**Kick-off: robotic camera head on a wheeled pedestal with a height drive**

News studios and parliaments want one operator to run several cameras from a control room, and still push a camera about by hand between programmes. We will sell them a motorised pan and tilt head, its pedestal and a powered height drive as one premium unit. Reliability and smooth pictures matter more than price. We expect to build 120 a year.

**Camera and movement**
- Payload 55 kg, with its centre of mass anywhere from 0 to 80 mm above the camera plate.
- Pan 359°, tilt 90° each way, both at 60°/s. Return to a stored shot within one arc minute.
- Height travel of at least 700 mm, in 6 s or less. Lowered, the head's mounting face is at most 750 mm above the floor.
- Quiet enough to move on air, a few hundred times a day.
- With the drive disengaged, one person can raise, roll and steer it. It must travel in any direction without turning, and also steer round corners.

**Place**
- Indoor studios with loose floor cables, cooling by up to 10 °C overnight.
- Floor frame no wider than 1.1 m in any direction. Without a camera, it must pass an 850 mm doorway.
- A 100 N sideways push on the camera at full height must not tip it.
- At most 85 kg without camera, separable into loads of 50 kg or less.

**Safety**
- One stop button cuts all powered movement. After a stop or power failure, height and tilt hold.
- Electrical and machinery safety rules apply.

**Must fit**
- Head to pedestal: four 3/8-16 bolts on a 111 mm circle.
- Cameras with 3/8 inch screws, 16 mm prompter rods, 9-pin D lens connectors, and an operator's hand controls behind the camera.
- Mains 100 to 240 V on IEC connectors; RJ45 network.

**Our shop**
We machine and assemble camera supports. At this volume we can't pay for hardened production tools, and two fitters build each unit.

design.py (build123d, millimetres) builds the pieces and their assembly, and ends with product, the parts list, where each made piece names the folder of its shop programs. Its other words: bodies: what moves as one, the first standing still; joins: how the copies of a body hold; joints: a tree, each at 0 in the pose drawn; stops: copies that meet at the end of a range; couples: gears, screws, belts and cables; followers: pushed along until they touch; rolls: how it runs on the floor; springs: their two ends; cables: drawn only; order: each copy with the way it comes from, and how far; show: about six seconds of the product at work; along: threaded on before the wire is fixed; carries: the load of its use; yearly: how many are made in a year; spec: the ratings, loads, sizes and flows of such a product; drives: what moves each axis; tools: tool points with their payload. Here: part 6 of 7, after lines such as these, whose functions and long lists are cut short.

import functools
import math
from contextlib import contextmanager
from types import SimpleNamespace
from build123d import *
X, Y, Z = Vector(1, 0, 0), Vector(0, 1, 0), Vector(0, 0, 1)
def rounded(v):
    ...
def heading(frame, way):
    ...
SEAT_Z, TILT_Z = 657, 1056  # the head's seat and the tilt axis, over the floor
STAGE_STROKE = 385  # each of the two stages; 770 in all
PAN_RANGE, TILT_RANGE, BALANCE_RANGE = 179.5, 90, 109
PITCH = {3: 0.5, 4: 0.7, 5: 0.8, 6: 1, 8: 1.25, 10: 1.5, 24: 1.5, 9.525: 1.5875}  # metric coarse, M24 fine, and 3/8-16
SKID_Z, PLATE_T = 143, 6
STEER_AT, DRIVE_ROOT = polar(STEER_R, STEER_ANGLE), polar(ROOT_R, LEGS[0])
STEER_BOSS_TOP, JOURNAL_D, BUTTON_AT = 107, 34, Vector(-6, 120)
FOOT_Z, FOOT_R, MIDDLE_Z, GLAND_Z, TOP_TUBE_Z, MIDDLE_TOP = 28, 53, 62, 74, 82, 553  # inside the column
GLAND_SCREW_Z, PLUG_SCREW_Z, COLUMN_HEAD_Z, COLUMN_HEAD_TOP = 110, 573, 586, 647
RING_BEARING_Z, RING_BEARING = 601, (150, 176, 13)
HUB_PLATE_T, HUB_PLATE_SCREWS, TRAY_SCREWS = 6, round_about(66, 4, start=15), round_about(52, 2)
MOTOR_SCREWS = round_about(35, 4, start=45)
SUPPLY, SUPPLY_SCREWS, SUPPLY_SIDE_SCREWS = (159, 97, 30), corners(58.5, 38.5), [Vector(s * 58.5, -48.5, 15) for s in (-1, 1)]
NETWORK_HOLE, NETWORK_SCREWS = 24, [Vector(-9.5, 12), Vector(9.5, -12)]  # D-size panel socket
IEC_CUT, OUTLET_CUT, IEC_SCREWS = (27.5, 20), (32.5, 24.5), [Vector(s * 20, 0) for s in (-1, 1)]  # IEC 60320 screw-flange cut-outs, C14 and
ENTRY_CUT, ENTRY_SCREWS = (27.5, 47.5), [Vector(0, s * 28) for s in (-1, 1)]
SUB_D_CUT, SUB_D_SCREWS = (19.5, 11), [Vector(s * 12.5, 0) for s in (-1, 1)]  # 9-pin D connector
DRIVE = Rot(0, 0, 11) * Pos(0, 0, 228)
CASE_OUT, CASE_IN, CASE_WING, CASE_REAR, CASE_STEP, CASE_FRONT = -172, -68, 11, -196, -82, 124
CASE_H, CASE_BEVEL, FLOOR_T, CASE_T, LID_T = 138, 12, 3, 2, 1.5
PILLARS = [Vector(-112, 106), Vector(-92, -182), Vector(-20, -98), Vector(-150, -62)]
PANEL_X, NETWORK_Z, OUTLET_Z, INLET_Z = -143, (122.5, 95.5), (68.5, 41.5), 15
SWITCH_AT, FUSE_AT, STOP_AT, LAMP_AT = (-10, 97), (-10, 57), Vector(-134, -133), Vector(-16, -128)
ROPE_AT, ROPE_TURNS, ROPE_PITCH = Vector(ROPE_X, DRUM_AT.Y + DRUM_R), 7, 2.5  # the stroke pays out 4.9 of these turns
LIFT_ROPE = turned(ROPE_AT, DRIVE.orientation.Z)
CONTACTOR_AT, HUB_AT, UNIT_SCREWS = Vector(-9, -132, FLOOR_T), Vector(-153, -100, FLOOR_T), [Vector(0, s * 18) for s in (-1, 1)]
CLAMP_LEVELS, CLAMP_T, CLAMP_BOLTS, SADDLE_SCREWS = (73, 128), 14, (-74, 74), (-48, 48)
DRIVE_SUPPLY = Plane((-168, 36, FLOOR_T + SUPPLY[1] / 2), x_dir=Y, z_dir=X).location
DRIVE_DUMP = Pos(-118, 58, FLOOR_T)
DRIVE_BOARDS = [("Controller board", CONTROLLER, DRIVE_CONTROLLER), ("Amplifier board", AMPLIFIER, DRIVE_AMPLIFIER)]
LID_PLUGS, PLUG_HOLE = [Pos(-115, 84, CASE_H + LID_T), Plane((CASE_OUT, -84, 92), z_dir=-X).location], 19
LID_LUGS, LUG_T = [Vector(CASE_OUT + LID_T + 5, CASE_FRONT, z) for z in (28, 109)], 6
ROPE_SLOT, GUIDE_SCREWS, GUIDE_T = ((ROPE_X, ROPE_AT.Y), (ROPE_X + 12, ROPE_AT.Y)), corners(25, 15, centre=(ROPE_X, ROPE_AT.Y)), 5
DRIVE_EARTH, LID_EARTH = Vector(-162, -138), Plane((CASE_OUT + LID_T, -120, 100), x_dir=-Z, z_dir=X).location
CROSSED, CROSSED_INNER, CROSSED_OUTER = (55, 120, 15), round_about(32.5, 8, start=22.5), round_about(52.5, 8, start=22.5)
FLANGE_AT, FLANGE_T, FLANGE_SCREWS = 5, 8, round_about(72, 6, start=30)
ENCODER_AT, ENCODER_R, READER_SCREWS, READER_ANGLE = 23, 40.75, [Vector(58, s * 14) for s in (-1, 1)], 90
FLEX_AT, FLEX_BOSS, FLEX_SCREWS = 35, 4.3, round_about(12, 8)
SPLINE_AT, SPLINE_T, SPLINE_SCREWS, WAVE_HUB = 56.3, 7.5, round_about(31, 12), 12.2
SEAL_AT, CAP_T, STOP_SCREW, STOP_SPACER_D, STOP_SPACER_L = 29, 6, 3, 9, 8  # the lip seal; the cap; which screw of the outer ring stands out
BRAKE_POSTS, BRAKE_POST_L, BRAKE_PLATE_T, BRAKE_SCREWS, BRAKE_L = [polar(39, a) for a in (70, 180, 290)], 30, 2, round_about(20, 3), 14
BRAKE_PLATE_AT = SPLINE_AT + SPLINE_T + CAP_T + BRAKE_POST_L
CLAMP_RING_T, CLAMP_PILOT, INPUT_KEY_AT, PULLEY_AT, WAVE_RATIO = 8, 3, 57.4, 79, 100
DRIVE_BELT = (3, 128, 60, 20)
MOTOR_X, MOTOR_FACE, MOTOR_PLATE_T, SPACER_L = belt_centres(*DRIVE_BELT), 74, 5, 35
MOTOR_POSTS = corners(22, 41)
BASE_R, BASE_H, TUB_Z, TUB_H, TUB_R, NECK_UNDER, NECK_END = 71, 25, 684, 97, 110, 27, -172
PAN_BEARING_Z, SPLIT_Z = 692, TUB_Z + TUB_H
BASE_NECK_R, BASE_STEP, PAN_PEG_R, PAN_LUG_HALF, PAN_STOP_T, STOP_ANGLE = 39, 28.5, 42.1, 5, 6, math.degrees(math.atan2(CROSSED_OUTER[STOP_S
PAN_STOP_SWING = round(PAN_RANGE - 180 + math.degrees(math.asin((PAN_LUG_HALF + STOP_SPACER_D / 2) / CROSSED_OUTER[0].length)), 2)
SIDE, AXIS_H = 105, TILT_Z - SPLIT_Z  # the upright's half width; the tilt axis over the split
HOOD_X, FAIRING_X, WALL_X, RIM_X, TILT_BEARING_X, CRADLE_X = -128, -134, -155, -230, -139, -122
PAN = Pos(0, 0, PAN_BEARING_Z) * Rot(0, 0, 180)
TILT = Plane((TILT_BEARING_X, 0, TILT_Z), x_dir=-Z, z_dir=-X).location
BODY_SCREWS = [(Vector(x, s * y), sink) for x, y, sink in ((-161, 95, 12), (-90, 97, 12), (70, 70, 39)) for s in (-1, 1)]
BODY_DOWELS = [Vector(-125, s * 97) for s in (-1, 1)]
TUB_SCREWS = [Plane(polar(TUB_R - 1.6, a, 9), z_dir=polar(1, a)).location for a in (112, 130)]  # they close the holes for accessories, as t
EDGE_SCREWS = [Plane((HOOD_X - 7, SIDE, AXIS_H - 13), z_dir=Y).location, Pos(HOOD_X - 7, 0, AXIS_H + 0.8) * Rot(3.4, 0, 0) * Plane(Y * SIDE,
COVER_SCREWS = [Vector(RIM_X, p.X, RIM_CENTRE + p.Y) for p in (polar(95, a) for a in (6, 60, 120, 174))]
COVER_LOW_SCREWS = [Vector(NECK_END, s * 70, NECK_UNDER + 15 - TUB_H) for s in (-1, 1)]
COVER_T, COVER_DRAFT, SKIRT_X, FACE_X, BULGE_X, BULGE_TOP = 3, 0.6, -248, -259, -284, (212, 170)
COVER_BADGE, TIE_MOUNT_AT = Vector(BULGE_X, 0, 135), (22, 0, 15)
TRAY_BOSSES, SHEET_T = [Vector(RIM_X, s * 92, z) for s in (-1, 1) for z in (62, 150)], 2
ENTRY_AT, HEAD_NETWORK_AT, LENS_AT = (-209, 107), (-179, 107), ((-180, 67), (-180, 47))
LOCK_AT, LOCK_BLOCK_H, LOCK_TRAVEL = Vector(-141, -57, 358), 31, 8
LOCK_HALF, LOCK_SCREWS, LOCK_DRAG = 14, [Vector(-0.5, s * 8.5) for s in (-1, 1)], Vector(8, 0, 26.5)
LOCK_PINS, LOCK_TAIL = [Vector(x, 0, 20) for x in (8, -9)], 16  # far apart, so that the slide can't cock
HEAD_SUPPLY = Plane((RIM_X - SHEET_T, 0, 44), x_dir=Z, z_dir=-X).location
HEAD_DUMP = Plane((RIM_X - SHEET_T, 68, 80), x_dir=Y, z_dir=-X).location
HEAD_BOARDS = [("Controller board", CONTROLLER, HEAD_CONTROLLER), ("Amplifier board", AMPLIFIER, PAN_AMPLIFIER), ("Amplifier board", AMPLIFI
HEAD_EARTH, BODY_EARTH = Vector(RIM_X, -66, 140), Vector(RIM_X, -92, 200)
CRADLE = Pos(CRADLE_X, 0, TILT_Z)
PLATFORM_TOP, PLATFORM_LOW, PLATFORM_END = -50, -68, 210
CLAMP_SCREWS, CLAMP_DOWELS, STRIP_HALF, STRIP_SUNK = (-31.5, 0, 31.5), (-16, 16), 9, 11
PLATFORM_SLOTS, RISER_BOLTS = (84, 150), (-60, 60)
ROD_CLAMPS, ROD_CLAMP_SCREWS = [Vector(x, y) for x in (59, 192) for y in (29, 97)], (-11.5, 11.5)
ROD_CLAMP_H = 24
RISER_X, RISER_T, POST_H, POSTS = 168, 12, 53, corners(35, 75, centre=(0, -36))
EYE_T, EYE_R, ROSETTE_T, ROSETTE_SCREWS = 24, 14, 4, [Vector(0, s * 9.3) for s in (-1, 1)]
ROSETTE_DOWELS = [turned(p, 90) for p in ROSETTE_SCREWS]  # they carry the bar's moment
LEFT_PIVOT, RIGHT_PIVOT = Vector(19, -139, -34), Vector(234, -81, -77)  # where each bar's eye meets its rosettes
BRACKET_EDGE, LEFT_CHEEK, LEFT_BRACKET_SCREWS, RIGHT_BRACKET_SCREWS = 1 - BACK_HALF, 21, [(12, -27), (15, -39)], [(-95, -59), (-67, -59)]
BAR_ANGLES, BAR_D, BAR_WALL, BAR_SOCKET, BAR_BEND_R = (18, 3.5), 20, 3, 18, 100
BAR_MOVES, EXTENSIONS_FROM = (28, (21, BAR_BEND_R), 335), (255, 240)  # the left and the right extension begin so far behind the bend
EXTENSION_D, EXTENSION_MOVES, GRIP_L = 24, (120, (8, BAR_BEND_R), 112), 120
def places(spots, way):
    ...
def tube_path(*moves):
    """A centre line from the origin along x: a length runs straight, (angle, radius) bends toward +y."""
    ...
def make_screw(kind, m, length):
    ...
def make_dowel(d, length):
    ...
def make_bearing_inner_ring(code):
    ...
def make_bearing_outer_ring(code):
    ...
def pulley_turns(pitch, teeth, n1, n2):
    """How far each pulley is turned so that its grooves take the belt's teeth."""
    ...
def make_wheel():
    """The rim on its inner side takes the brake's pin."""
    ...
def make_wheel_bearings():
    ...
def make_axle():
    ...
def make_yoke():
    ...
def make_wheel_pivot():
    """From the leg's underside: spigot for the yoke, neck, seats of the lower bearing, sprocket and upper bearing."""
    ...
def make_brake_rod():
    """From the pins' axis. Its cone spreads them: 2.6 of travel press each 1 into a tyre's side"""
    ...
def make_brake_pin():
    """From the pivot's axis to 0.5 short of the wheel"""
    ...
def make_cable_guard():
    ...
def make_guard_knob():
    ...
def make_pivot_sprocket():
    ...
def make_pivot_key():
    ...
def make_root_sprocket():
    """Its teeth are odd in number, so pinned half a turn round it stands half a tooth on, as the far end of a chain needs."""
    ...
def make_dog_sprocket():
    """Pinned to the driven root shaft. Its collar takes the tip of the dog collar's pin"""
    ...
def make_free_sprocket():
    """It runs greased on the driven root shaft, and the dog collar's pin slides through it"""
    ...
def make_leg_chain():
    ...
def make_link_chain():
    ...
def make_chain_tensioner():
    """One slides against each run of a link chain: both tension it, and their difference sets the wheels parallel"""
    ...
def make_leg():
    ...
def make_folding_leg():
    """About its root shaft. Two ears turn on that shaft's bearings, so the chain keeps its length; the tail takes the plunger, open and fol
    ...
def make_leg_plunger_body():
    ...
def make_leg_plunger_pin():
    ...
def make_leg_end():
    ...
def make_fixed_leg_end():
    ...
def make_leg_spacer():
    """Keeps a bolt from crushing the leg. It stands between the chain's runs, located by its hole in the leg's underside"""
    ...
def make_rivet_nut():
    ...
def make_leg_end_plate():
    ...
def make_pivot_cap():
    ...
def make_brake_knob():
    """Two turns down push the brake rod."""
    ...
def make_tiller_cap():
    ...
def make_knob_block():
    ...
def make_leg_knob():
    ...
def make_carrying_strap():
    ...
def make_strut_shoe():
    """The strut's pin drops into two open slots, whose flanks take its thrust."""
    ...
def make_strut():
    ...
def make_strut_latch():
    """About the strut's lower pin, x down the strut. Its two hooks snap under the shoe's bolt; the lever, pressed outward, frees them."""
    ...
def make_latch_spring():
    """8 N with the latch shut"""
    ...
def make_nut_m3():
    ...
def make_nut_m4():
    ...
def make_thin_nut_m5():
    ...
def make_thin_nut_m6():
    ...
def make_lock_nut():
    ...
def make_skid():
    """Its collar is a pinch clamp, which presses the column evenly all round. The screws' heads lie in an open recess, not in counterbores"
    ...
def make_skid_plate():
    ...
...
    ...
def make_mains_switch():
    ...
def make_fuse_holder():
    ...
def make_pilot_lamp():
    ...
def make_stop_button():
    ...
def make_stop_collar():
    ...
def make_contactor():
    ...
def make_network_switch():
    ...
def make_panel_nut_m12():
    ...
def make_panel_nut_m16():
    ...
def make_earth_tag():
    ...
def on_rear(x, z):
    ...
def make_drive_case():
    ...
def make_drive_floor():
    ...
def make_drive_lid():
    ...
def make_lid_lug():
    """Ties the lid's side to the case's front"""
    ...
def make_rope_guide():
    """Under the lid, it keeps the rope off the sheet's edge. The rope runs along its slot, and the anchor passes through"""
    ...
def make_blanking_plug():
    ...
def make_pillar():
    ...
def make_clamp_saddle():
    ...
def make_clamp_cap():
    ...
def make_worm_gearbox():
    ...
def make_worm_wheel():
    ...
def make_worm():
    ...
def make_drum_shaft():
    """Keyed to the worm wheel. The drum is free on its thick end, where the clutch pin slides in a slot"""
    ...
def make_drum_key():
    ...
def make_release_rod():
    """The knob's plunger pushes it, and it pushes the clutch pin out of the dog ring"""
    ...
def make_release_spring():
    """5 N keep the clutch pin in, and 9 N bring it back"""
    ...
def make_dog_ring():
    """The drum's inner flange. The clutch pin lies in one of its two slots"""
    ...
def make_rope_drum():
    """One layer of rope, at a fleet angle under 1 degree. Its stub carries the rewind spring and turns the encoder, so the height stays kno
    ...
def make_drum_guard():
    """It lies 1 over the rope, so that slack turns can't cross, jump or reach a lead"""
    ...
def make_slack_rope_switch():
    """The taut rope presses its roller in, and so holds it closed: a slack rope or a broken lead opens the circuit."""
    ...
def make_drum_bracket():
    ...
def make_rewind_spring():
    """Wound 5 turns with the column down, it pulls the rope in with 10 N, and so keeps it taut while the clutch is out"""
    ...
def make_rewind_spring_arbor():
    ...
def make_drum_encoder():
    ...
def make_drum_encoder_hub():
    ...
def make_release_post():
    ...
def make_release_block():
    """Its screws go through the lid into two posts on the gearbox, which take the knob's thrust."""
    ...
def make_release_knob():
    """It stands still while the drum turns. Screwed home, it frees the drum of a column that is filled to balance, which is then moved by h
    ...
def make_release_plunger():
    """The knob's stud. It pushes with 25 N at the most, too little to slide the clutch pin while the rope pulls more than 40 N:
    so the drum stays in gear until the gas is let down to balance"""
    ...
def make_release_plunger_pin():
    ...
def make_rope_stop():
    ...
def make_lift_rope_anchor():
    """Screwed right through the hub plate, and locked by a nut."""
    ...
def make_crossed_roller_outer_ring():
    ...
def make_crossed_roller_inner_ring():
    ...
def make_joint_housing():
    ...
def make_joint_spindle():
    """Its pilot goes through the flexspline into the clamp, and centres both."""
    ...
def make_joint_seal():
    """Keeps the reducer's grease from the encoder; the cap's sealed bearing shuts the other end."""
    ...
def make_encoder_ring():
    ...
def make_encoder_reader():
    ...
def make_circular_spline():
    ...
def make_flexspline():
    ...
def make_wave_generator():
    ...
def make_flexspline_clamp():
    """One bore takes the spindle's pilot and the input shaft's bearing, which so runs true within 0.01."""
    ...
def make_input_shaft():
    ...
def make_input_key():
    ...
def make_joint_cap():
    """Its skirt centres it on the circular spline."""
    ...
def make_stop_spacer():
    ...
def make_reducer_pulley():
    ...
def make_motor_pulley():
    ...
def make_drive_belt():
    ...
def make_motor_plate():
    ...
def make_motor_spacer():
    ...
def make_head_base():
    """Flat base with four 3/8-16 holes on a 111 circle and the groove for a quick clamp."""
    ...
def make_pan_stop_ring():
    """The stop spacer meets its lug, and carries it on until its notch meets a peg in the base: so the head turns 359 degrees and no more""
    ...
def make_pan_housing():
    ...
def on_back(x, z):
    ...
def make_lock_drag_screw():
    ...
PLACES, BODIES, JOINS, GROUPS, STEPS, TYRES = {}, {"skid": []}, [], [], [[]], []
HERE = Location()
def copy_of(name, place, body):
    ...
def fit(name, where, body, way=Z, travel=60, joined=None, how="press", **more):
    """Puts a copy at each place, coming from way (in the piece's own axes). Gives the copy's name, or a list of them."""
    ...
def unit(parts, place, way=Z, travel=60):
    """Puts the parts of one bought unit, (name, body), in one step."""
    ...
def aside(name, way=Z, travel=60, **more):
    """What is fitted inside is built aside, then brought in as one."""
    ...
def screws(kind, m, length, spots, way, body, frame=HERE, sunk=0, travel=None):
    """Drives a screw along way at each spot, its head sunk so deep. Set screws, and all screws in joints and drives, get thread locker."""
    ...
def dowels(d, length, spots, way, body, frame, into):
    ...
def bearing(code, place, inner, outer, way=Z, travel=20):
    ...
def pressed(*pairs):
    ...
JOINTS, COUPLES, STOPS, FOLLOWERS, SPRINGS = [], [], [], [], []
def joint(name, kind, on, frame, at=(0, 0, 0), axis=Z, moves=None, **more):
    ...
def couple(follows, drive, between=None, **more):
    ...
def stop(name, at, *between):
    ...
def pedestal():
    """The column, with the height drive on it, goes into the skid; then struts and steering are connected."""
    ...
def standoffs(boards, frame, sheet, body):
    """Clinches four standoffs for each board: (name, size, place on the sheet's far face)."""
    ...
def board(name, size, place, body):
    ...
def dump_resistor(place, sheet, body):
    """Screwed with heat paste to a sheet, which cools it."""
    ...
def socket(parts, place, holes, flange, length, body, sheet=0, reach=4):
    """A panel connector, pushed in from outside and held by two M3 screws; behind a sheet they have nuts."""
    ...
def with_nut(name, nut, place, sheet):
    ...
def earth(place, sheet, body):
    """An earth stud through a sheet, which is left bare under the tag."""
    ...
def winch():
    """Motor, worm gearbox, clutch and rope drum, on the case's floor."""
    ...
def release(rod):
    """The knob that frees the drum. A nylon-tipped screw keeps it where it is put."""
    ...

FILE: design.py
def height_drive():
    """The case with winch and electrics, clamped round the outer tube."""
    with aside("height drive", heading(DRIVE, -X), 120):
        case = fit("Drive case", DRIVE, "skid")
        fit("Drive floor", DRIVE, "skid", -Z, 10, case, "weld")  # stitched from below
        standoffs(DRIVE_BOARDS, DRIVE, case, "skid")
        earth(DRIVE * Pos(DRIVE_EARTH + Z * FLOOR_T) * Rot(0, 0, -90), FLOOR_T, "skid")
        fit("Contactor", DRIVE * Pos(CONTACTOR_AT), "skid", Z, 140)
        with_nut("Fuse holder", "Panel nut M12", DRIVE * on_rear(*FUSE_AT), CASE_T)
        rod = winch()
        fit("Network switch", DRIVE * Pos(HUB_AT), "skid", -X, 40)
        screws("Button", 3, 8, [at + p - Z * FLOOR_T for at in (CONTACTOR_AT, HUB_AT) for p in UNIT_SCREWS], Z, "skid", DRIVE)
        saddles = fit("Clamp saddle", [DRIVE * Pos(0, 0, z) for z in CLAMP_LEVELS], "skid", Y, 220)
        screws("Button", 6, 12, [(CASE_IN - CASE_T, y, z) for y in SADDLE_SCREWS for z in CLAMP_LEVELS], X, "skid", DRIVE)
        for name, size, place in DRIVE_BOARDS:
            board(name, size, DRIVE * place, "skid")
        dump_resistor(DRIVE * DRIVE_DUMP, FLOOR_T, "skid")
        fit("Power supply", DRIVE * DRIVE_SUPPLY, "skid", -Z, 40)
        screws("Button", 3, 6, [p - Y * FLOOR_T for p in SUPPLY_SIDE_SCREWS], Y, "skid", DRIVE * DRIVE_SUPPLY)
        for z in NETWORK_Z:
            socket(["Network socket"], DRIVE * on_rear(PANEL_X, z) * Rot(0, 0, 90), NETWORK_SCREWS, 2, 8, "skid", CASE_T, 28)
        for z, parts in ((OUTLET_Z[0], ["Mains outlet"]), (OUTLET_Z[1], ["Mains outlet", "Outlet retainer"]), (INLET_Z, ["Mains inlet", "Inlet retainer"])):
            socket(parts, DRIVE * on_rear(PANEL_X, z), IEC_SCREWS, 3, 8, "skid", CASE_T)
        JOINS.append(["Outlet retainer-1", "Mains outlet-2", "press"])
        fit("Mains switch", DRIVE * on_rear(*SWITCH_AT), "skid", Z, 25, case, "snap")
        fit("Pillar", [DRIVE * Pos(p + Z * FLOOR_T) for p in PILLARS], "skid", Z, 140)
        screws("Button", 4, 10, PILLARS, Z, "skid", DRIVE)
        top = DRIVE * Pos(0, 0, CASE_H + LID_T)
        with aside("drive lid", Z, 145):
            lid = fit("Drive lid", DRIVE, "skid")
            fit("Lid lug", [DRIVE * Plane(p - Y * CASE_T, x_dir=X, z_dir=-Y).location for p in LID_LUGS], "skid", X, 10, lid, "weld")
            fit("Blanking plug", [DRIVE * place for place in LID_PLUGS], "skid", Z, 8, lid, "snap")
            fit("Rope guide", DRIVE * Pos(0, 0, CASE_H), "skid", -Z, 10)
            screws("Button", 3, 6, GUIDE_SCREWS, -Z, "skid", top)
            earth(DRIVE * LID_EARTH, LID_T, "skid")
            fit("Stop collar", top * Pos(STOP_AT), "skid")
            with_nut("Stop button", "Panel nut M16", top * Pos(STOP_AT + Z), LID_T + 1)
            with_nut("Pilot lamp", "Panel nut M12", top * Pos(LAMP_AT), LID_T)
        screws("Button", 4, 10, PILLARS, -Z, "skid", top)
        screws("Button", 4, 8, LID_LUGS, -Y, "skid", DRIVE)
        release(rod)
    for saddle, z in zip(saddles, CLAMP_LEVELS):
        fit("Clamp cap", DRIVE * Pos(0, 0, z), "skid", X, 20, "Outer tube-1", "clamp")
        JOINS.append([saddle, "Outer tube-1", "clamp"])
        screws("Cap", 6, 22, [(11, y, z) for y in CLAMP_BOLTS], -X, "skid", DRIVE)
    anchor = Pos(LIFT_ROPE + Z * (COLUMN_HEAD_Z - HUB_PLATE_T))
    with aside("rope anchor", -Z, 60):
        fit("Lift rope anchor", anchor, "top stage")
        fit("Thin nut M6", anchor * Pos(0, 0, -3.2), "top stage", Z, 16)
    fit("Rope stop", DRIVE * Pos(ROPE_AT + Z * (CASE_H + LID_T + 1)), "top stage", Z, 20)


END_STOPS = {}


def cartridge(name, frame, output):
    """Bearing, encoder and reducer of one axis, built aside. Its spindle belongs to the body output."""
    spin, turn = f"{name} input", Rot(0, 0, pulley_turns(*DRIVE_BELT)[0])
    housing = fit("Joint housing", frame, "head")
    fit("Joint seal", frame * Pos(0, 0, SEAL_AT), "head", Z, 35, housing)
    with aside(f"{name} bearing", heading(frame, -Z), 70):
        unit([("Crossed roller outer ring", "head"), ("Crossed roller inner ring", output)], frame)
        spindle = fit("Joint spindle", frame, output)
        screws("Cap", 5, 10, [p + Z * ENCODER_AT for p in CROSSED_INNER[::2]], -Z, output, frame, 5.2)
        fit("Encoder ring", frame * Pos(0, 0, ENCODER_AT), output, joined=spindle, how="glue")
    end_stop = CROSSED_OUTER[STOP_SCREW] + Z * (5.4 - STOP_SPACER_L)
    screws("Cap", 5, 16, [p for k, p in enumerate(CROSSED_OUTER) if k != STOP_SCREW], Z, "head", frame, 5.4)
    END_STOPS[name] = fit("Stop spacer", frame * Pos(end_stop), "head", -Z, 10), screws("Cap", 5, 25, [end_stop], Z, "head", frame)[0]
    reader = frame * Pos(0, 0, ENCODER_AT) * Rot(0, 0, READER_ANGLE)
    fit("Encoder reader", reader, "head", X, 30)
    screws("Cap", 3, 12, [p + Z * 10 for p in READER_SCREWS], -Z, "head", reader, 3.2)
    gear, clamp = frame * Pos(0, 0, SPLINE_AT), frame * Pos(0, 0, FLEX_AT + FLEX_BOSS)
    cup = fit("Flexspline", gear, output, Z, 30)
    with aside(f"{name} clamp", heading(frame, Z), 30):
        ring = fit("Flexspline clamp", clamp, output)
        low = bearing("688", clamp * Pos(0, 0, CLAMP_PILOT), spin, output)
    screws("Cap", 5, 20, [p + Z * CLAMP_RING_T for p in FLEX_SCREWS], -Z, output, clamp, travel=40)  # their friction carries 120 N m
    spline = fit("Circular spline", gear, "head", Z, 12)
    with aside(spin, heading(frame, Z), 40):  # the cap's bearing is pressed on at the bench, with an anvil under the shaft's tip
        shaft = fit("Input shaft", frame * turn, spin)
        fit("Input key", frame * turn * Plane((2.7, 0, INPUT_KEY_AT), x_dir=Z, z_dir=X).location, spin, Z, 8, shaft)
        wave = fit("Wave generator", gear * turn, spin, Z, 50)
        with aside(f"{name} cap", heading(frame, Z), 50):
            cap = fit("Joint cap", gear * Pos(0, 0, SPLINE_T), "head")
            high = bearing("608", gear * Pos(0, 0, WAVE_HUB), spin, "head", -Z)
    pressed((low[1], ring), (high[0], shaft), (high[1], cap))
    screws("Cap", 3, 20, [p + Z * (SPLINE_T + CAP_T) for p in SPLINE_SCREWS], -Z, "head", gear)
    place = frame * turn * Pos(0, 0, PULLEY_AT)
    pulley = fit("Reducer pulley", place, spin, Z, 25)
    screws("Set", 4, 10, [(13.5, 0, 3.75)], -X, spin, place, travel=15)
    joint(spin, "hinge", "head", frame)
    couple(spin, name, [wave, spline if name == "pan" else cup], ratio=WAVE_RATIO, unit=True)
    return pulley


def motor_drive(name, frame, pulley):
    """The cartridge's screws, then the motor on its plate, and the belt."""
    body, face = f"{name} motor", frame * Pos(MOTOR_X, 0, MOTOR_FACE)
    turn = Rot(0, 0, pulley_turns(*DRIVE_BELT)[1])
    screws("Cap", 5, 16, [p + Z * (FLANGE_AT + FLANGE_T) for p in FLANGE_SCREWS], -Z, "head", frame)
    fit("Motor spacer", [face * Pos(p - Z * SPACER_L) for p in MOTOR_POSTS], "head", Z, 60)
    with aside(body, heading(frame, Z), 80):
        fit("Motor plate", face, "head")
        case, shaft = copy_of("Servo motor", face * Rot(0, 0, 90), "head"), copy_of("Servo motor shaft", face * turn, body)
        STEPS[-1].append({"put": [case, shaft], "from": rounded(heading(frame, -Z)), "travel": 30})
        screws("Button", 4, 12, [p + Z * MOTOR_PLATE_T for p in MOTOR_SCREWS], -Z, "head", face)
        place = face * turn * Pos(0, 0, PULLEY_AT - MOTOR_FACE)
        small = fit("Motor pulley", place, body, Z, 25)
        screws("Set", 3, 4, [(7.5, 0, 3.75)], -X, body, place)
    screws("Cap", 5, 12, [p + Z * MOTOR_PLATE_T for p in MOTOR_POSTS], -Z, "head", face)
    belt = fit("Drive belt", frame * Pos(0, 0, PULLEY_AT + 9.35), "head", in_place="wound")
    joint(body, "hinge", "head", face)
    couple(body, f"{name} input", [small, pulley], belt=belt)
    return [case, shaft]


def tilt_brake():
    """Over the tilt reducer's pulley, once the belt is on."""
    plate = TILT * Pos(0, 0, BRAKE_PLATE_AT)
    fit("Brake post", [plate * Pos(p - Z * BRAKE_POST_L) for p in BRAKE_POSTS], "head", Z, 45)
    fit("Brake plate", plate, "head", Z, 15)
    face = plate * Pos(0, 0, BRAKE_PLATE_T)
    screws("Button", 4, 10, BRAKE_POSTS, -Z, "head", face)
    case, hub = copy_of("Tilt brake", face, "head"), copy_of("Tilt brake hub", face * Rot(0, 0, pulley_turns(*DRIVE_BELT)[0]), "tilt input")
    STEPS[-1].append({"put": [case, hub], "from": rounded(heading(TILT, Z)), "travel": 15})
    JOINS.append([hub, "Input shaft-2", "glue"])  # anaerobic retainer; the flat carries the torque
    screws("Cap", 3, 10, [p + Z * BRAKE_L for p in BRAKE_SCREWS], -Z, "head", face, BRAKE_L - 8)


def electronics(frame):
    with aside("electronics", -X, 40):
        tray = fit("Electronics tray", frame, "head")
        standoffs(HEAD_BOARDS, frame, tray, "head")
        dump_resistor(frame * HEAD_DUMP, SHEET_T, "head")
        fit("Power supply", frame * HEAD_SUPPLY, "head", Z, 10)
        screws("Button", 3, 5, [p - Z * SHEET_T for p in SUPPLY_SCREWS], Z, "head", frame * HEAD_SUPPLY)
        for name, size, place in HEAD_BOARDS:
            board(name, size, frame * place, "head")
        earth(frame * Plane(HEAD_EARTH, x_dir=-Z, z_dir=X).location, SHEET_T, "head")
    screws("Button", 4, 10, [p - X * SHEET_T for p in TRAY_BOSSES], X, "head", frame)
    boss = frame * Plane(BODY_EARTH, x_dir=-Z, z_dir=-X).location
    fit("Earth tag", boss, "head", Z, 6)
    screws("Button", 4, 8, [(0, 0, 0.8)], -Z, "head", boss)


def rosette(place, body, holder):
    dowels(5, 10, [p + Z * 3.5 for p in ROSETTE_DOWELS], -Z, body, place, holder)
    plate = fit("Rosette", place, body, Z, 40)
    screws("Countersunk", 3, 10, [p + Z * ROSETTE_T for p in ROSETTE_SCREWS], -Z, body, place, 0.1)
    return plate


def pan_bar(name, bracket, pivot, side, angle, extension, swing):
    """A bar, clamped by two rosettes to the side of its bracket that side names."""
    fixed = rosette(CRADLE * Plane(pivot - side * 2 * ROSETTE_T, x_dir=Z, z_dir=side).location, "cradle", bracket)
    face = CRADLE * Plane(pivot, x_dir=Vector(0, -math.cos(math.radians(angle)), -math.sin(math.radians(angle))), z_dir=side).location
    start = face * Pos(BAR_SOCKET, 0, EYE_T / 2) * Rot(90 - 90 * side.X, 0, 0)
    slide = start * Pos(tube_path(*BAR_MOVES[:2], extension) @ 1) * Rot(0, 0, BAR_MOVES[1][0])
    collar = slide * Rot(90 - 90 * side.X, 0, 0)  # its knob stands outboard
    with aside(name, side, 10):
        eye = fit("Bar eye" if side.X > 0 else "Left bar eye", face, name)
        moving = rosette(face * Rot(0, 180, 0), name, eye)
        fit("Pan bar", start, name, X, 30, eye, "glue")
        with aside(f"{name} extension", heading(slide, X), 100):
            tube = fit("Bar extension", slide, name)
            fit("Bar collar", collar * Plane((0, 0, 0), x_dir=Z, z_dir=X).location, name, -Z, 35, tube, "glue")
            grip = slide * Pos(tube_path(*EXTENSION_MOVES[:2]) @ 1) * Rot(0, 0, EXTENSION_MOVES[1][0]) * Rot(0, 90, 0)
            fit("Bar grip", grip, name, Z, 120, tube, "glue")
        fit("Collar knob", collar * Pos(15, 0, BAR_D / 2 + 10), name, Z, 12)
    if side.X > 0:  # each bar comes off with its knob
        knob = fit("Bar knob", face * Pos(0, 0, EYE_T) * Rot(0, 0, 90), f"{name} knob", Z, 47)
        joint(f"{name} knob", "screw", "cradle", face, Z * -2 * ROSETTE_T, pitch=PITCH[8], range=[0, 11 * 360], comes_out=True, holds_by=[knob, eye])
    else:
        knob = fit("Left bar knob", face * Pos(0, 0, -LEFT_CHEEK) * Rot(180, 0, 0), f"{name} knob", Z, 37)
        joint(f"{name} knob", "screw", name, face, axis=-Z, pitch=PITCH[8], range=[0, 12 * 360], comes_out=True, holds_by=[knob, bracket])
    joint(name, "hinge", "cradle", face, axis=Z * side.X, range=swing, holds_by=[moving, fixed])


def cradle():
    with aside("cradle", X, 30):
        casting = fit("Cradle", CRADLE, "cradle")
        for p in ROD_CLAMPS:
            place = CRADLE * Pos(p + Z * PLATFORM_LOW)
            fit("Rod clamp", place, "cradle", -Z, 10)
            screws("Cap", 4, 25, [(x, 0, -ROD_CLAMP_H) for x in ROD_CLAMP_SCREWS], Z, "cradle", place, 6)
            screws("Button", 5, 6, [(0, 0, -ROD_CLAMP_H)], Z, "cradle", place)  # screwed home: no rod is fitted
        fit("Left bar bracket", CRADLE * Pos(LEFT_PIVOT), "cradle", -Y, 10)
        screws("Cap", 5, 20, [(x, LEFT_PIVOT.Y + EYE_R + 0.5, z) for x, z in LEFT_BRACKET_SCREWS], Y, "cradle", CRADLE, 5.5)
        fit("Right bar bracket", CRADLE * Pos(RIGHT_PIVOT), "cradle", X, 10)
        screws("Cap", 6, 20, [(RIGHT_PIVOT.X - 2 * ROSETTE_T, y, z) for y, z in RIGHT_BRACKET_SCREWS], -X, "cradle", CRADLE, 6.5)
    fit("Clamp strip", CRADLE * Plane((STRIP_SUNK, 0, 0), x_dir=Z, z_dir=X).location, "tilt hub", Z, 50)
    screws("Cap", 6, 25, [(STRIP_SUNK + 5, 0, z) for z in CLAMP_SCREWS], -X, "tilt hub", CRADLE, travel=50)
    pan_bar("left bar", "Left bar bracket-1", LEFT_PIVOT, -X, BAR_ANGLES[0], EXTENSIONS_FROM[0], [-108, 40])  # each bar swings from its bracket or the riser to the steering ring
    riser = CRADLE * Pos(RISER_X, 0, PLATFORM_TOP)
    with aside("riser", Z, 20):
        fit("Riser base", riser, "cradle")
        fit("Riser post", [riser * Pos(p + Z * RISER_T) for p in POSTS], "cradle", Z, 10)
        screws("Countersunk", 6, 20, POSTS, Z, "cradle", riser, 0.1)
        top = riser * Pos(0, 0, RISER_T + POST_H)
        fit("Camera plate", top, "cradle", Z, 10)
        screws("Countersunk", 6, 16, [p + Z * 6 for p in POSTS], -Z, "cradle", top, 0.1)
    bolts = [Vector(PLATFORM_SLOTS[1], y, PLATFORM_LOW - 2) for y in RISER_BOLTS]
    fit("Washer M8", [CRADLE * Pos(p) for p in bolts], "cradle", -Z, 10)
    screws("Button", 8, 30, bolts, Z, "cradle", CRADLE)
    pan_bar("right bar", "Right bar bracket-1", RIGHT_PIVOT, X, BAR_ANGLES[1], EXTENSIONS_FROM[1], [-20, 46])
    return casting


def head():
    """The pan and tilt head, built on the bench. Gives the two motors."""
    split, tub = Pos(0, 0, SPLIT_Z), Pos(0, 0, TUB_Z)
    housing = fit("Pan housing", tub, "head")
    with aside("pan joint", Z, 110):
        pulley = cartridge("pan", PAN, "top stage")
    pan_motor = motor_drive("pan", PAN, pulley)
    with aside("head base", -Z, 20):
        base, top = fit("Head base", Pos(0, 0, SEAT_Z), "top stage"), Pos(0, 0, SEAT_Z + BASE_STEP) * Rot(0, 0, STOP_ANGLE)
        peg = dowels(6, 14, [(-PAN_PEG_R, 0, 6)], -Z, "top stage", top, base)[0]
        ring = fit("Pan stop ring", top, "pan stop", Z, 20)
    joint("pan stop", "hinge", "top stage", top, range=[-PAN_STOP_SWING, PAN_STOP_SWING])
    FOLLOWERS.append({"joint": "pan stop", "between": [ring, END_STOPS["pan"][0]], "pushed": True})
    for end in (-PAN_STOP_SWING, PAN_STOP_SWING):
        stop("pan stop", end, ring, peg)
    screws("Cap", 5, 25, CROSSED_INNER, Z, "top stage", Pos(0, 0, SEAT_Z), PAN_BEARING_Z - SEAT_Z - 18)
    dowels(5, 16, [p + Z * (TUB_H + 8) for p in BODY_DOWELS], -Z, "head", tub, housing)
    with aside("head body", Z, 30):
        fit("Head body", split, "head")
        with aside("tilt joint", -X, 110):
            pulley = cartridge("tilt", TILT, "tilt hub")
        tilt_motor = motor_drive("tilt", TILT, pulley)
        tilt_brake()
        hub = fit("Tilt hub", TILT, "tilt hub", -Z, 25)
        for end in (-TILT_RANGE, TILT_RANGE):
            stop("tilt", end, hub, END_STOPS["tilt"][1])
        face = Z * (TILT_BEARING_X - CRADLE_X)
        screws("Cap", 5, 16, [p + face for p in CROSSED_INNER], Z, "tilt hub", TILT, 8)
        dowels(10, 20, [face + Vector(x, 0, -10) for x in CLAMP_DOWELS], Z, "tilt hub", TILT, hub)
        lock = split * Pos(LOCK_AT + Z * LOCK_BLOCK_H)
        foot = split * Pos(LOCK_AT)
        block = fit("Tilt lock block", foot, "head", Z, 30)
        screws("Cap", 4, 25, LOCK_SCREWS, -Z, "head", lock, 14)
        slide = fit("Tilt lock slide", lock, "tilt lock", Z, 35)
        pins = dowels(4, 24, [p - Y * LOCK_HALF for p in LOCK_PINS], Y, "head", foot, block)
        drag = fit("Lock drag screw", foot * places([LOCK_DRAG - Y * 13], -Y)[0], "head", Z, 12)
        joint("tilt lock", "slide", "head", lock, axis=X, range=[0, LOCK_TRAVEL], holds_by=[drag, slide])
        for at in (0, LOCK_TRAVEL):
            stop("tilt lock", at, slide, pins[0])
    for p, sink in BODY_SCREWS:
        screws("Cap", 6, 70, [p + Z * (NECK_UNDER * (sink < NECK_UNDER))], Z, "head", tub, sink)
    for place in [tub * p for p in TUB_SCREWS] + [split * p for p in EDGE_SCREWS]:
        screws("Button", 3, 5, [(0, 0, 0)], -Z, "head", place)
    electronics(split)
    socket(["Power entry"], split * on_back(*ENTRY_AT), ENTRY_SCREWS, 2.5, 8, "head")
    socket(["Network socket"], split * on_back(*HEAD_NETWORK_AT), NETWORK_SCREWS, 2, 8, "head")
    for at in LENS_AT:
        socket(["Lens socket"], split * on_back(*at), SUB_D_SCREWS, 0.8, 6, "head")
    cover = fit("Head cover", split, "head", -X, 100)
    screws("Cap", 4, 10, [p - X * COVER_T for p in COVER_SCREWS], X, "head", split, travel=35)
    screws("Cap", 4, 10, [p - X * COVER_T for p in COVER_LOW_SCREWS], X, "head", split, travel=95)
    fit("Tie mount", split * Pos(RIM_X, -SIDE, 0) * Rot(0, 0, -COVER_DRAFT) * Pos(TIE_MOUNT_AT) * Rot(90, 0, 0), "head", Z, 10, cover, "glue")
    cradle()
    return pan_motor, tilt_motor


# The column rises 770: "height" is the top stage's half of it, and the link ropes give the middle stage as much.
joint("lower stage", "slide", "skid", HERE, moves="middle stage", range=[0, STAGE_STROKE])
joint("height", "slide", "middle stage", HERE, moves="top stage", range=[0, STAGE_STROKE])
joint("pan", "hinge", "top stage", PAN, moves="head", range=[-PAN_RANGE, PAN_RANGE])
joint("tilt", "hinge", "head", TILT, axis=-Z, moves="tilt hub", range=[-TILT_RANGE, TILT_RANGE])
joint("balance", "slide", "tilt hub", CRADLE, moves="cradle", range=[-BALANCE_RANGE, 0], holds_by=["Clamp strip-1", "Cradle-1"])
joint("steering", "hinge", "top stage", Pos(0, 0, RING_BEARING_Z), moves="steering ring")
joint("steering rod", "hinge", "top stage", Pos(STEER_AT + Z * COLUMN_HEAD_Z))
joint("middle steering tube", "hinge", "middle stage", Pos(STEER_AT + Z * MIDDLE_TOP))
joint("outer steering tube", "hinge", "skid", Pos(STEER_AT + Z * (SKID_Z + STEER_BOSS_TOP)))
stop("lower stage", 0, "Stage roller housing-1", "Crown-1")
stop("lower stage", STAGE_STROKE, "Stage foot-1", "Stop ring-1")
stop("height", 0, "Gland-1", "Stage foot-1")
stop("height", STAGE_STROKE, "Seal retainer-1", "Ram buffer-1")
stop("balance", 0, "Clamp strip-1", "Cradle-1")
stop("balance", -BALANCE_RANGE, "Clamp strip-1", "Cradle-1")
couple("lower stage", "height", ratio=1, cable=True)
couple("middle steering tube", "steering rod", ["Middle steering bush-1", "Steering rod-1"], ratio=1)
couple("outer steering tube", "middle steering tube", ["Outer steering bush-1", "Middle steering tube-1"], ratio=1)

pedestal()
with aside("head", Z, 30):
    PAN_MOTOR, TILT_MOTOR = head()

if __name__ == "__main__":
    assembly = Compound(children=[
        *[place * make_skid() for place in PLACES["Skid"]],  # Skid
        *[place * make_skid_handle() for place in PLACES["Skid handle"]],  # Skid handle
        *[place * make_screw("Cap", 5, 16) for place in PLACES["Cap screw M5x16"]],  # Cap screw M5x16
        *[place * make_bearing_inner_ring("6801") for place in PLACES["Bearing 6801 inner ring"]],  # Bearing 6801 inner ring
        *[place * make_bearing_outer_ring("6801") for place in PLACES["Bearing 6801 outer ring"]],  # Bearing 6801 outer ring
        *[place * make_driven_root_shaft() for place in PLACES["Driven root shaft"]],  # Driven root shaft
        *[place * make_free_sprocket() for place in PLACES["Free sprocket"]],  # Free sprocket
        *[place * make_dog_sprocket() for place in PLACES["Dog sprocket"]],  # Dog sprocket
        *[place * make_dowel(4, 22) for place in PLACES["Dowel 4x22"]],  # Dowel 4x22
        *[place * make_shift_rod() for place in PLACES["Shift rod"]],  # Shift rod
        *[place * make_shift_fork() for place in PLACES["Shift fork"]],  # Shift fork
        *[place * make_fork_ring() for place in PLACES["Fork ring"]],  # Fork ring
        *[place * make_dog_collar() for place in PLACES["Dog collar"]],  # Dog collar
        *[place * make_dowel(4, 30) for place in PLACES["Dowel 4x30"]],  # Dowel 4x30
        *[place * make_steering_button() for place in PLACES["Steering button"]],  # Steering button
        *[place * make_detent_body() for place in PLACES["Detent body"]],  # Detent body
        *[place * make_detent_ball() for place in PLACES["Detent ball"]],  # Detent ball
        *[place * make_fixed_leg_end() for place in PLACES["Fixed leg end"]],  # Fixed leg end
        *[place * make_bearing_inner_ring("6901") for place in PLACES["Bearing 6901 inner ring"]],  # Bearing 6901 inner ring
        *[place * make_bearing_outer_ring("6901") for place in PLACES["Bearing 6901 outer ring"]],  # Bearing 6901 outer ring
        *[place * make_leg() for place in PLACES["Leg"]],  # Leg
        *[place * make_leg_spacer() for place in PLACES["Leg spacer"]],  # Leg spacer
        *[place * make_wheel_pivot() for place in PLACES["Wheel pivot"]],  # Wheel pivot
        *[place * make_leg_end_plate() for place in PLACES["Leg end plate"]],  # Leg end plate
        *[place * make_bearing_inner_ring("6802") for place in PLACES["Bearing 6802 inner ring"]],  # Bearing 6802 inner ring
        *[place * make_bearing_outer_ring("6802") for place in PLACES["Bearing 6802 outer ring"]],  # Bearing 6802 outer ring
        *[place * make_pivot_key() for place in PLACES["Pivot key"]],  # Pivot key
        *[place * make_pivot_sprocket() for place in PLACES["Pivot sprocket"]],  # Pivot sprocket
        *[place * make_screw("Set", 4, 4) for place in PLACES["Set screw M4x4"]],  # Set screw M4x4
        *[place * make_strut_shoe() for place in PLACES["Strut shoe"]],  # Strut shoe
        *[place * make_screw("Cap", 6, 70) for place in PLACES["Cap screw M6x70"]],  # Cap screw M6x70
        *[place * make_knob_block() for place in PLACES["Knob block"]],  # Knob block
        *[place * make_screw("Cap", 4, 20) for place in PLACES["Cap screw M4x20"]],  # Cap screw M4x20
        *[place * make_leg_knob() for place in PLACES["Leg knob"]],  # Leg knob
        *[place * make_yoke() for place in PLACES["Yoke"]],  # Yoke
        *[place * make_axle() for place in PLACES["Axle"]],  # Axle
        *[place * make_screw("Set", 6, 8) for place in PLACES["Set screw M6x8"]],  # Set screw M6x8
        *[place * make_wheel() for place in PLACES["Wheel"]],  # Wheel
        *[place * make_wheel_bearings() for place in PLACES["Wheel bearings"]],  # Wheel bearings
        *[place * make_cable_guard() for place in PLACES["Cable guard"]],  # Cable guard
        *[place * make_guard_knob() for place in PLACES["Guard knob"]],  # Guard knob
        *[place * make_leg_chain() for place in PLACES["Leg chain"]],  # Leg chain
        *[place * make_leg_end() for place in PLACES["Leg end"]],  # Leg end
        *[place * make_folding_leg() for place in PLACES["Folding leg"]],  # Folding leg

        *[place * make_root_sprocket() for place in PLACES["Root sprocket"]],  # Root sprocket
        *[place * make_root_shaft() for place in PLACES["Root shaft"]],  # Root shaft
        *[place * make_brake_pin() for place in PLACES["Brake pin"]],  # Brake pin
        *[place * make_brake_rod() for place in PLACES["Brake rod"]],  # Brake rod
        *[place * make_link_chain() for place in PLACES["Link chain"]],  # Link chain
        *[place * make_skid_plate() for place in PLACES["Skid plate"]],  # Skid plate
        *[place * make_dowel(4, 10) for place in PLACES["Dowel 4x10"]],  # Dowel 4x10
        *[place * make_chain_tensioner() for place in PLACES["Chain tensioner"]],  # Chain tensioner
        *[place * make_screw("Button", 6, 20) for place in PLACES["Button screw M6x20"]],  # Button screw M6x20
        *[place * make_screw("Button", 5, 16) for place in PLACES["Button screw M5x16"]],  # Button screw M5x16
        *[place * make_screw("Button", 4, 16) for place in PLACES["Button screw M4x16"]],  # Button screw M4x16
        *[place * make_screw("Button", 6, 65) for place in PLACES["Button screw M6x65"]],  # Button screw M6x65
        *[place * make_screw("Button", 5, 8) for place in PLACES["Button screw M5x8"]],  # Button screw M5x8
        *[place * make_leg_plunger_body() for place in PLACES["Leg plunger body"]],  # Leg plunger body
        *[place * make_leg_plunger_pin() for place in PLACES["Leg plunger pin"]],  # Leg plunger pin
        *[place * make_rivet_nut() for place in PLACES["Rivet nut"]],  # Rivet nut
        *[place * make_kick_bar() for place in PLACES["Kick bar"]],  # Kick bar
        *[place * make_kick_bar_sleeve() for place in PLACES["Kick bar sleeve"]],  # Kick bar sleeve
        *[place * make_short_kick_bar_arm() for place in PLACES["Short kick bar arm"]],  # Short kick bar arm
        *[place * make_kick_bar_arm() for place in PLACES["Kick bar arm"]],  # Kick bar arm
        *[place * make_screw("Button", 6, 16) for place in PLACES["Button screw M6x16"]],  # Button screw M6x16
        *[place * make_screw("Button", 6, 12) for place in PLACES["Button screw M6x12"]],  # Button screw M6x12
        *[place * make_skid_journal() for place in PLACES["Skid journal"]],  # Skid journal
        *[place * make_middle_tube() for place in PLACES["Middle tube"]],  # Middle tube
        *[place * make_track_strip() for place in PLACES["Track strip"]],  # Track strip
        *[place * make_roller_shim() for place in PLACES["Roller shim"]],  # Roller shim
        *[place * make_stage_roller_housing() for place in PLACES["Stage roller housing"]],  # Stage roller housing
        *[place * make_roller() for place in PLACES["Roller"]],  # Roller
        *[place * make_roller_inner_ring() for place in PLACES["Roller inner ring"]],  # Roller inner ring
        *[place * make_dowel(8, 36) for place in PLACES["Dowel 8x36"]],  # Dowel 8x36
        *[place * make_crown() for place in PLACES["Crown"]],  # Crown
        *[place * make_crown_roller_block() for place in PLACES["Crown roller block"]],  # Crown roller block
        *[place * make_screw("Cap", 5, 30) for place in PLACES["Cap screw M5x30"]],  # Cap screw M5x30
        *[place * make_crown_grip() for place in PLACES["Crown grip"]],  # Crown grip
        *[place * make_screw("Cap", 5, 20) for place in PLACES["Cap screw M5x20"]],  # Cap screw M5x20
        *[place * make_crown_journal() for place in PLACES["Crown journal"]],  # Crown journal
        *[place * make_rope_adjuster() for place in PLACES["Rope adjuster"]],  # Rope adjuster
        *[place * make_thin_nut_m5() for place in PLACES["Thin nut M5"]],  # Thin nut M5
        *[place * make_stop_ring() for place in PLACES["Stop ring"]],  # Stop ring
        *[place * make_ram() for place in PLACES["Ram"]],  # Ram
        *[place * make_ram_foot() for place in PLACES["Ram foot"]],  # Ram foot
        *[place * make_ram_stop() for place in PLACES["Ram stop"]],  # Ram stop
        *[place * make_dowel(6, 40) for place in PLACES["Dowel 6x40"]],  # Dowel 6x40
        *[place * make_piston_band() for place in PLACES["Piston band"]],  # Piston band
        *[place * make_ram_buffer() for place in PLACES["Ram buffer"]],  # Ram buffer
        *[place * make_gland() for place in PLACES["Gland"]],  # Gland
        *[place * make_backup_seal() for place in PLACES["Backup seal"]],  # Backup seal
        *[place * make_rod_seal() for place in PLACES["Rod seal"]],  # Rod seal
        *[place * make_seal_retainer() for place in PLACES["Seal retainer"]],  # Seal retainer
        *[place * make_screw("Countersunk", 3, 8) for place in PLACES["Countersunk screw M3x8"]],  # Countersunk screw M3x8
        *[place * make_o_ring() for place in PLACES["O-ring"]],  # O-ring
        *[place * make_rope_terminal() for place in PLACES["Rope terminal"]],  # Rope terminal
        *[place * make_top_tube() for place in PLACES["Top tube"]],  # Top tube
        *[place * make_top_track_strip() for place in PLACES["Top track strip"]],  # Top track strip
        *[place * make_stage_foot() for place in PLACES["Stage foot"]],  # Stage foot
        *[place * make_guide_shoe() for place in PLACES["Guide shoe"]],  # Guide shoe
        *[place * make_dowel(12, 28) for place in PLACES["Dowel 12x28"]],  # Dowel 12x28
        *[place * make_sheave() for place in PLACES["Sheave"]],  # Sheave
        *[place * make_bearing_inner_ring("6001") for place in PLACES["Bearing 6001 inner ring"]],  # Bearing 6001 inner ring
        *[place * make_bearing_outer_ring("6001") for place in PLACES["Bearing 6001 outer ring"]],  # Bearing 6001 outer ring
        *[place * make_screw("Cap", 8, 40) for place in PLACES["Cap screw M8x40"]],  # Cap screw M8x40
        *[place * make_screw("Countersunk", 4, 12) for place in PLACES["Countersunk screw M4x12"]],  # Countersunk screw M4x12
        *[place * make_outer_tube() for place in PLACES["Outer tube"]],  # Outer tube
        *[place * make_dowel(3, 10) for place in PLACES["Dowel 3x10"]],  # Dowel 3x10
        *[place * make_column_end_cap() for place in PLACES["Column end cap"]],  # Column end cap
        *[place * make_screw("Cap", 6, 16) for place in PLACES["Cap screw M6x16"]],  # Cap screw M6x16
        *[place * make_stage_cap() for place in PLACES["Stage cap"]],  # Stage cap
        *[place * make_guide_fork() for place in PLACES["Guide fork"]],  # Guide fork
        *[place * make_screw("Cap", 5, 25) for place in PLACES["Cap screw M5x25"]],  # Cap screw M5x25
        *[place * make_drag_knob() for place in PLACES["Drag knob"]],  # Drag knob
        *[place * make_safety_catch_knob() for place in PLACES["Safety catch knob"]],  # Safety catch knob
        *[place * make_stage_journal() for place in PLACES["Stage journal"]],  # Stage journal
        *[place * make_steering_collar() for place in PLACES["Steering collar"]],  # Steering collar
        *[place * make_middle_steering_tube() for place in PLACES["Middle steering tube"]],  # Middle steering tube
        *[place * make_middle_steering_bush() for place in PLACES["Middle steering bush"]],  # Middle steering bush
        *[place * make_screw("Set", 4, 6) for place in PLACES["Set screw M4x6"]],  # Set screw M4x6
        *[place * make_column_head() for place in PLACES["Column head"]],  # Column head
        *[place * make_hub_plate() for place in PLACES["Hub plate"]],  # Hub plate
        *[place * make_safety_catch_stud() for place in PLACES["Safety catch stud"]],  # Safety catch stud
        *[place * make_bearing_inner_ring("6804") for place in PLACES["Bearing 6804 inner ring"]],  # Bearing 6804 inner ring
        *[place * make_bearing_outer_ring("6804") for place in PLACES["Bearing 6804 outer ring"]],  # Bearing 6804 outer ring
        *[place * make_top_steering_pinion() for place in PLACES["Top steering pinion"]],  # Top steering pinion
        *[place * make_thrust_washer() for place in PLACES["Thrust washer"]],  # Thrust washer
        *[place * make_circlip() for place in PLACES["Circlip"]],  # Circlip
        *[place * make_steering_rod() for place in PLACES["Steering rod"]],  # Steering rod
        *[place * make_screw("Set", 5, 6) for place in PLACES["Set screw M5x6"]],  # Set screw M5x6
        *[place * make_steering_hub() for place in PLACES["Steering hub"]],  # Steering hub
        *[place * make_spoke() for place in PLACES["Spoke"]],  # Spoke
        *[place * make_steering_ring() for place in PLACES["Steering ring"]],  # Steering ring
        *[place * make_ring_marker() for place in PLACES["Ring marker"]],  # Ring marker
        *[place * make_steering_bearing_inner_ring() for place in PLACES["Steering bearing inner ring"]],  # Steering bearing inner ring
        *[place * make_steering_bearing_outer_ring() for place in PLACES["Steering bearing outer ring"]],  # Steering bearing outer ring
        *[place * make_steering_ring_gear() for place in PLACES["Steering ring gear"]],  # Steering ring gear
        *[place * make_screw("Countersunk", 4, 16) for place in PLACES["Countersunk screw M4x16"]],  # Countersunk screw M4x16
        *[place * make_pressure_gauge() for place in PLACES["Pressure gauge"]],  # Pressure gauge
        *[place * make_weight_tray() for place in PLACES["Weight tray"]],  # Weight tray
        *[place * make_screw("Countersunk", 5, 20) for place in PLACES["Countersunk screw M5x20"]],  # Countersunk screw M5x20
        *[place * make_fill_valve() for place in PLACES["Fill valve"]],  # Fill valve
        *[place * make_head_bolt() for place in PLACES["Head bolt"]],  # Head bolt
        *[place * make_drive_case() for place in PLACES["Drive case"]],  # Drive case
        *[place * make_drive_floor() for place in PLACES["Drive floor"]],  # Drive floor
        *[place * make_standoff() for place in PLACES["Standoff"]],  # Standoff
        *[place * make_screw("Button", 4, 8) for place in PLACES["Button screw M4x8"]],  # Button screw M4x8
        *[place * make_earth_tag() for place in PLACES["Earth tag"]],  # Earth tag
        *[place * make_nut_m4() for place in PLACES["Nut M4"]],  # Nut M4
        *[place * make_contactor() for place in PLACES["Contactor"]],  # Contactor
        *[place * make_fuse_holder() for place in PLACES["Fuse holder"]],  # Fuse holder
        *[place * make_panel_nut_m12() for place in PLACES["Panel nut M12"]],  # Panel nut M12
        *[place * make_worm_gearbox() for place in PLACES["Worm gearbox"]],  # Worm gearbox
        *[place * make_worm_wheel() for place in PLACES["Worm wheel"]],  # Worm wheel
        *[place * make_worm() for place in PLACES["Worm"]],  # Worm
        *[place * make_height_motor() for place in PLACES["Height motor"]],  # Height motor
        *[place * make_height_motor_shaft() for place in PLACES["Height motor shaft"]],  # Height motor shaft
        *[place * make_screw("Cap", 4, 16) for place in PLACES["Cap screw M4x16"]],  # Cap screw M4x16
        *[place * make_release_post() for place in PLACES["Release post"]],  # Release post
        *[place * make_drum_shaft() for place in PLACES["Drum shaft"]],  # Drum shaft
        *[place * make_drum_key() for place in PLACES["Drum key"]],  # Drum key
        *[place * make_release_rod() for place in PLACES["Release rod"]],  # Release rod
        *[place * make_dowel(5, 26) for place in PLACES["Dowel 5x26"]],  # Dowel 5x26
        *[place * make_release_spring() for place in PLACES["Release spring"]],  # Release spring
        *[place * make_rope_drum() for place in PLACES["Rope drum"]],  # Rope drum
        *[place * make_screw("Set", 4, 5) for place in PLACES["Set screw M4x5"]],  # Set screw M4x5
        *[place * make_drum_guard() for place in PLACES["Drum guard"]],  # Drum guard
        *[place * make_dog_ring() for place in PLACES["Dog ring"]],  # Dog ring
        *[place * make_slack_rope_switch() for place in PLACES["Slack rope switch"]],  # Slack rope switch
        *[place * make_screw("Cap", 3, 16) for place in PLACES["Cap screw M3x16"]],  # Cap screw M3x16
        *[place * make_drum_bracket() for place in PLACES["Drum bracket"]],  # Drum bracket
        *[place * make_rewind_spring() for place in PLACES["Rewind spring"]],  # Rewind spring
        *[place * make_rewind_spring_arbor() for place in PLACES["Rewind spring arbor"]],  # Rewind spring arbor
        *[place * make_drum_encoder() for place in PLACES["Drum encoder"]],  # Drum encoder
        *[place * make_drum_encoder_hub() for place in PLACES["Drum encoder hub"]],  # Drum encoder hub
        *[place * make_screw("Button", 3, 16) for place in PLACES["Button screw M3x16"]],  # Button screw M3x16
        *[place * make_screw("Button", 5, 12) for place in PLACES["Button screw M5x12"]],  # Button screw M5x12
        *[place * make_network_switch() for place in PLACES["Network switch"]],  # Network switch
        *[place * make_screw("Button", 3, 8) for place in PLACES["Button screw M3x8"]],  # Button screw M3x8
        *[place * make_clamp_saddle() for place in PLACES["Clamp saddle"]],  # Clamp saddle
        *[place * make_controller_board() for place in PLACES["Controller board"]],  # Controller board
        *[place * make_screw("Button", 3, 6) for place in PLACES["Button screw M3x6"]],  # Button screw M3x6
        *[place * make_amplifier_board() for place in PLACES["Amplifier board"]],  # Amplifier board
        *[place * make_dump_resistor() for place in PLACES["Dump resistor"]],  # Dump resistor
        *[place * make_power_supply() for place in PLACES["Power supply"]],  # Power supply
        *[place * make_network_socket() for place in PLACES["Network socket"]],  # Network socket
        *[place * make_nut_m3() for place in PLACES["Nut M3"]],  # Nut M3
        *[place * make_mains_outlet() for place in PLACES["Mains outlet"]],  # Mains outlet
        *[place * make_outlet_retainer() for place in PLACES["Outlet retainer"]],  # Outlet retainer
        *[place * make_mains_inlet() for place in PLACES["Mains inlet"]],  # Mains inlet
        *[place * make_inlet_retainer() for place in PLACES["Inlet retainer"]],  # Inlet retainer
        *[place * make_mains_switch() for place in PLACES["Mains switch"]],  # Mains switch
        *[place * make_pillar() for place in PLACES["Pillar"]],  # Pillar
        *[place * make_screw("Button", 4, 10) for place in PLACES["Button screw M4x10"]],  # Button screw M4x10
        *[place * make_drive_lid() for place in PLACES["Drive lid"]],  # Drive lid
        *[place * make_lid_lug() for place in PLACES["Lid lug"]],  # Lid lug
        *[place * make_blanking_plug() for place in PLACES["Blanking plug"]],  # Blanking plug
        *[place * make_rope_guide() for place in PLACES["Rope guide"]],  # Rope guide
        *[place * make_stop_collar() for place in PLACES["Stop collar"]],  # Stop collar
        *[place * make_stop_button() for place in PLACES["Stop button"]],  # Stop button
        *[place * make_panel_nut_m16() for place in PLACES["Panel nut M16"]],  # Panel nut M16
        *[place * make_pilot_lamp() for place in PLACES["Pilot lamp"]],  # Pilot lamp
        *[place * make_release_block() for place in PLACES["Release block"]],  # Release block
        *[place * make_screw("Countersunk", 4, 20) for place in PLACES["Countersunk screw M4x20"]],  # Countersunk screw M4x20
        *[place * make_release_plunger() for place in PLACES["Release plunger"]],  # Release plunger
        *[place * make_release_plunger_pin() for place in PLACES["Release plunger pin"]],  # Release plunger pin
        *[place * make_release_knob() for place in PLACES["Release knob"]],  # Release knob
        *[place * make_lock_drag_screw() for place in PLACES["Lock drag screw"]],  # Lock drag screw
        *[place * make_clamp_cap() for place in PLACES["Clamp cap"]],  # Clamp cap
        *[place * make_screw("Cap", 6, 22) for place in PLACES["Cap screw M6x22"]],  # Cap screw M6x22
        *[place * make_lift_rope_anchor() for place in PLACES["Lift rope anchor"]],  # Lift rope anchor
        *[place * make_thin_nut_m6() for place in PLACES["Thin nut M6"]],  # Thin nut M6
        *[place * make_rope_stop() for place in PLACES["Rope stop"]],  # Rope stop
        *[place * make_strut() for place in PLACES["Strut"]],  # Strut
        *[place * make_latch_spring() for place in PLACES["Latch spring"]],  # Latch spring
        *[place * make_strut_latch() for place in PLACES["Strut latch"]],  # Strut latch
        *[place * make_dowel(8, 44) for place in PLACES["Dowel 8x44"]],  # Dowel 8x44
        *[place * make_dowel(8, 40) for place in PLACES["Dowel 8x40"]],  # Dowel 8x40
        *[place * make_screw("Button", 6, 55) for place in PLACES["Button screw M6x55"]],  # Button screw M6x55
        *[place * make_lock_nut() for place in PLACES["Lock nut M6"]],  # Lock nut M6
        *[place * make_tiller_cap() for place in PLACES["Tiller cap"]],  # Tiller cap
        *[place * make_screw("Cap", 4, 30) for place in PLACES["Cap screw M4x30"]],  # Cap screw M4x30
        *[place * make_pivot_cap() for place in PLACES["Pivot cap"]],  # Pivot cap
        *[place * make_brake_knob() for place in PLACES["Brake knob"]],  # Brake knob
        *[place * make_carrying_strap() for place in PLACES["Carrying strap"]],  # Carrying strap
        *[place * make_outer_steering_tube() for place in PLACES["Outer steering tube"]],  # Outer steering tube
        *[place * make_outer_steering_bush() for place in PLACES["Outer steering bush"]],  # Outer steering bush
        *[place * make_screw("Set", 4, 8) for place in PLACES["Set screw M4x8"]],  # Set screw M4x8
        *[place * make_pinion_journal() for place in PLACES["Pinion journal"]],  # Pinion journal
        *[place * make_lower_steering_pinion() for place in PLACES["Lower steering pinion"]],  # Lower steering pinion
        *[place * make_lower_steering_wheel_gear() for place in PLACES["Lower steering wheel gear"]],  # Lower steering wheel gear
        *[place * make_gear_cover() for place in PLACES["Gear cover"]],  # Gear cover
        *[place * make_pan_housing() for place in PLACES["Pan housing"]],  # Pan housing
        *[place * make_joint_housing() for place in PLACES["Joint housing"]],  # Joint housing
        *[place * make_joint_seal() for place in PLACES["Joint seal"]],  # Joint seal
        *[place * make_crossed_roller_outer_ring() for place in PLACES["Crossed roller outer ring"]],  # Crossed roller outer ring
        *[place * make_crossed_roller_inner_ring() for place in PLACES["Crossed roller inner ring"]],  # Crossed roller inner ring
        *[place * make_joint_spindle() for place in PLACES["Joint spindle"]],  # Joint spindle
        *[place * make_screw("Cap", 5, 10) for place in PLACES["Cap screw M5x10"]],  # Cap screw M5x10
        *[place * make_encoder_ring() for place in PLACES["Encoder ring"]],  # Encoder ring
        *[place * make_stop_spacer() for place in PLACES["Stop spacer"]],  # Stop spacer
        *[place * make_encoder_reader() for place in PLACES["Encoder reader"]],  # Encoder reader
        *[place * make_screw("Cap", 3, 12) for place in PLACES["Cap screw M3x12"]],  # Cap screw M3x12
        *[place * make_flexspline() for place in PLACES["Flexspline"]],  # Flexspline
        *[place * make_flexspline_clamp() for place in PLACES["Flexspline clamp"]],  # Flexspline clamp
        *[place * make_bearing_inner_ring("688") for place in PLACES["Bearing 688 inner ring"]],  # Bearing 688 inner ring
        *[place * make_bearing_outer_ring("688") for place in PLACES["Bearing 688 outer ring"]],  # Bearing 688 outer ring
        *[place * make_circular_spline() for place in PLACES["Circular spline"]],  # Circular spline
        *[place * make_input_shaft() for place in PLACES["Input shaft"]],  # Input shaft
        *[place * make_input_key() for place in PLACES["Input key"]],  # Input key
        *[place * make_wave_generator() for place in PLACES["Wave generator"]],  # Wave generator
        *[place * make_joint_cap() for place in PLACES["Joint cap"]],  # Joint cap
        *[place * make_bearing_inner_ring("608") for place in PLACES["Bearing 608 inner ring"]],  # Bearing 608 inner ring
        *[place * make_bearing_outer_ring("608") for place in PLACES["Bearing 608 outer ring"]],  # Bearing 608 outer ring
        *[place * make_screw("Cap", 3, 20) for place in PLACES["Cap screw M3x20"]],  # Cap screw M3x20
        *[place * make_reducer_pulley() for place in PLACES["Reducer pulley"]],  # Reducer pulley
        *[place * make_screw("Set", 4, 10) for place in PLACES["Set screw M4x10"]],  # Set screw M4x10
        *[place * make_motor_spacer() for place in PLACES["Motor spacer"]],  # Motor spacer
        *[place * make_motor_plate() for place in PLACES["Motor plate"]],  # Motor plate
        *[place * make_servo_motor() for place in PLACES["Servo motor"]],  # Servo motor
        *[place * make_servo_motor_shaft() for place in PLACES["Servo motor shaft"]],  # Servo motor shaft
        *[place * make_screw("Button", 4, 12) for place in PLACES["Button screw M4x12"]],  # Button screw M4x12
        *[place * make_motor_pulley() for place in PLACES["Motor pulley"]],  # Motor pulley
        *[place * make_screw("Set", 3, 4) for place in PLACES["Set screw M3x4"]],  # Set screw M3x4
        *[place * make_screw("Cap", 5, 12) for place in PLACES["Cap screw M5x12"]],  # Cap screw M5x12
        *[place * make_drive_belt() for place in PLACES["Drive belt"]],  # Drive belt
        *[place * make_head_base() for place in PLACES["Head base"]],  # Head base
        *[place * make_dowel(6, 14) for place in PLACES["Dowel 6x14"]],  # Dowel 6x14
        *[place * make_pan_stop_ring() for place in PLACES["Pan stop ring"]],  # Pan stop ring
        *[place * make_dowel(5, 16) for place in PLACES["Dowel 5x16"]],  # Dowel 5x16
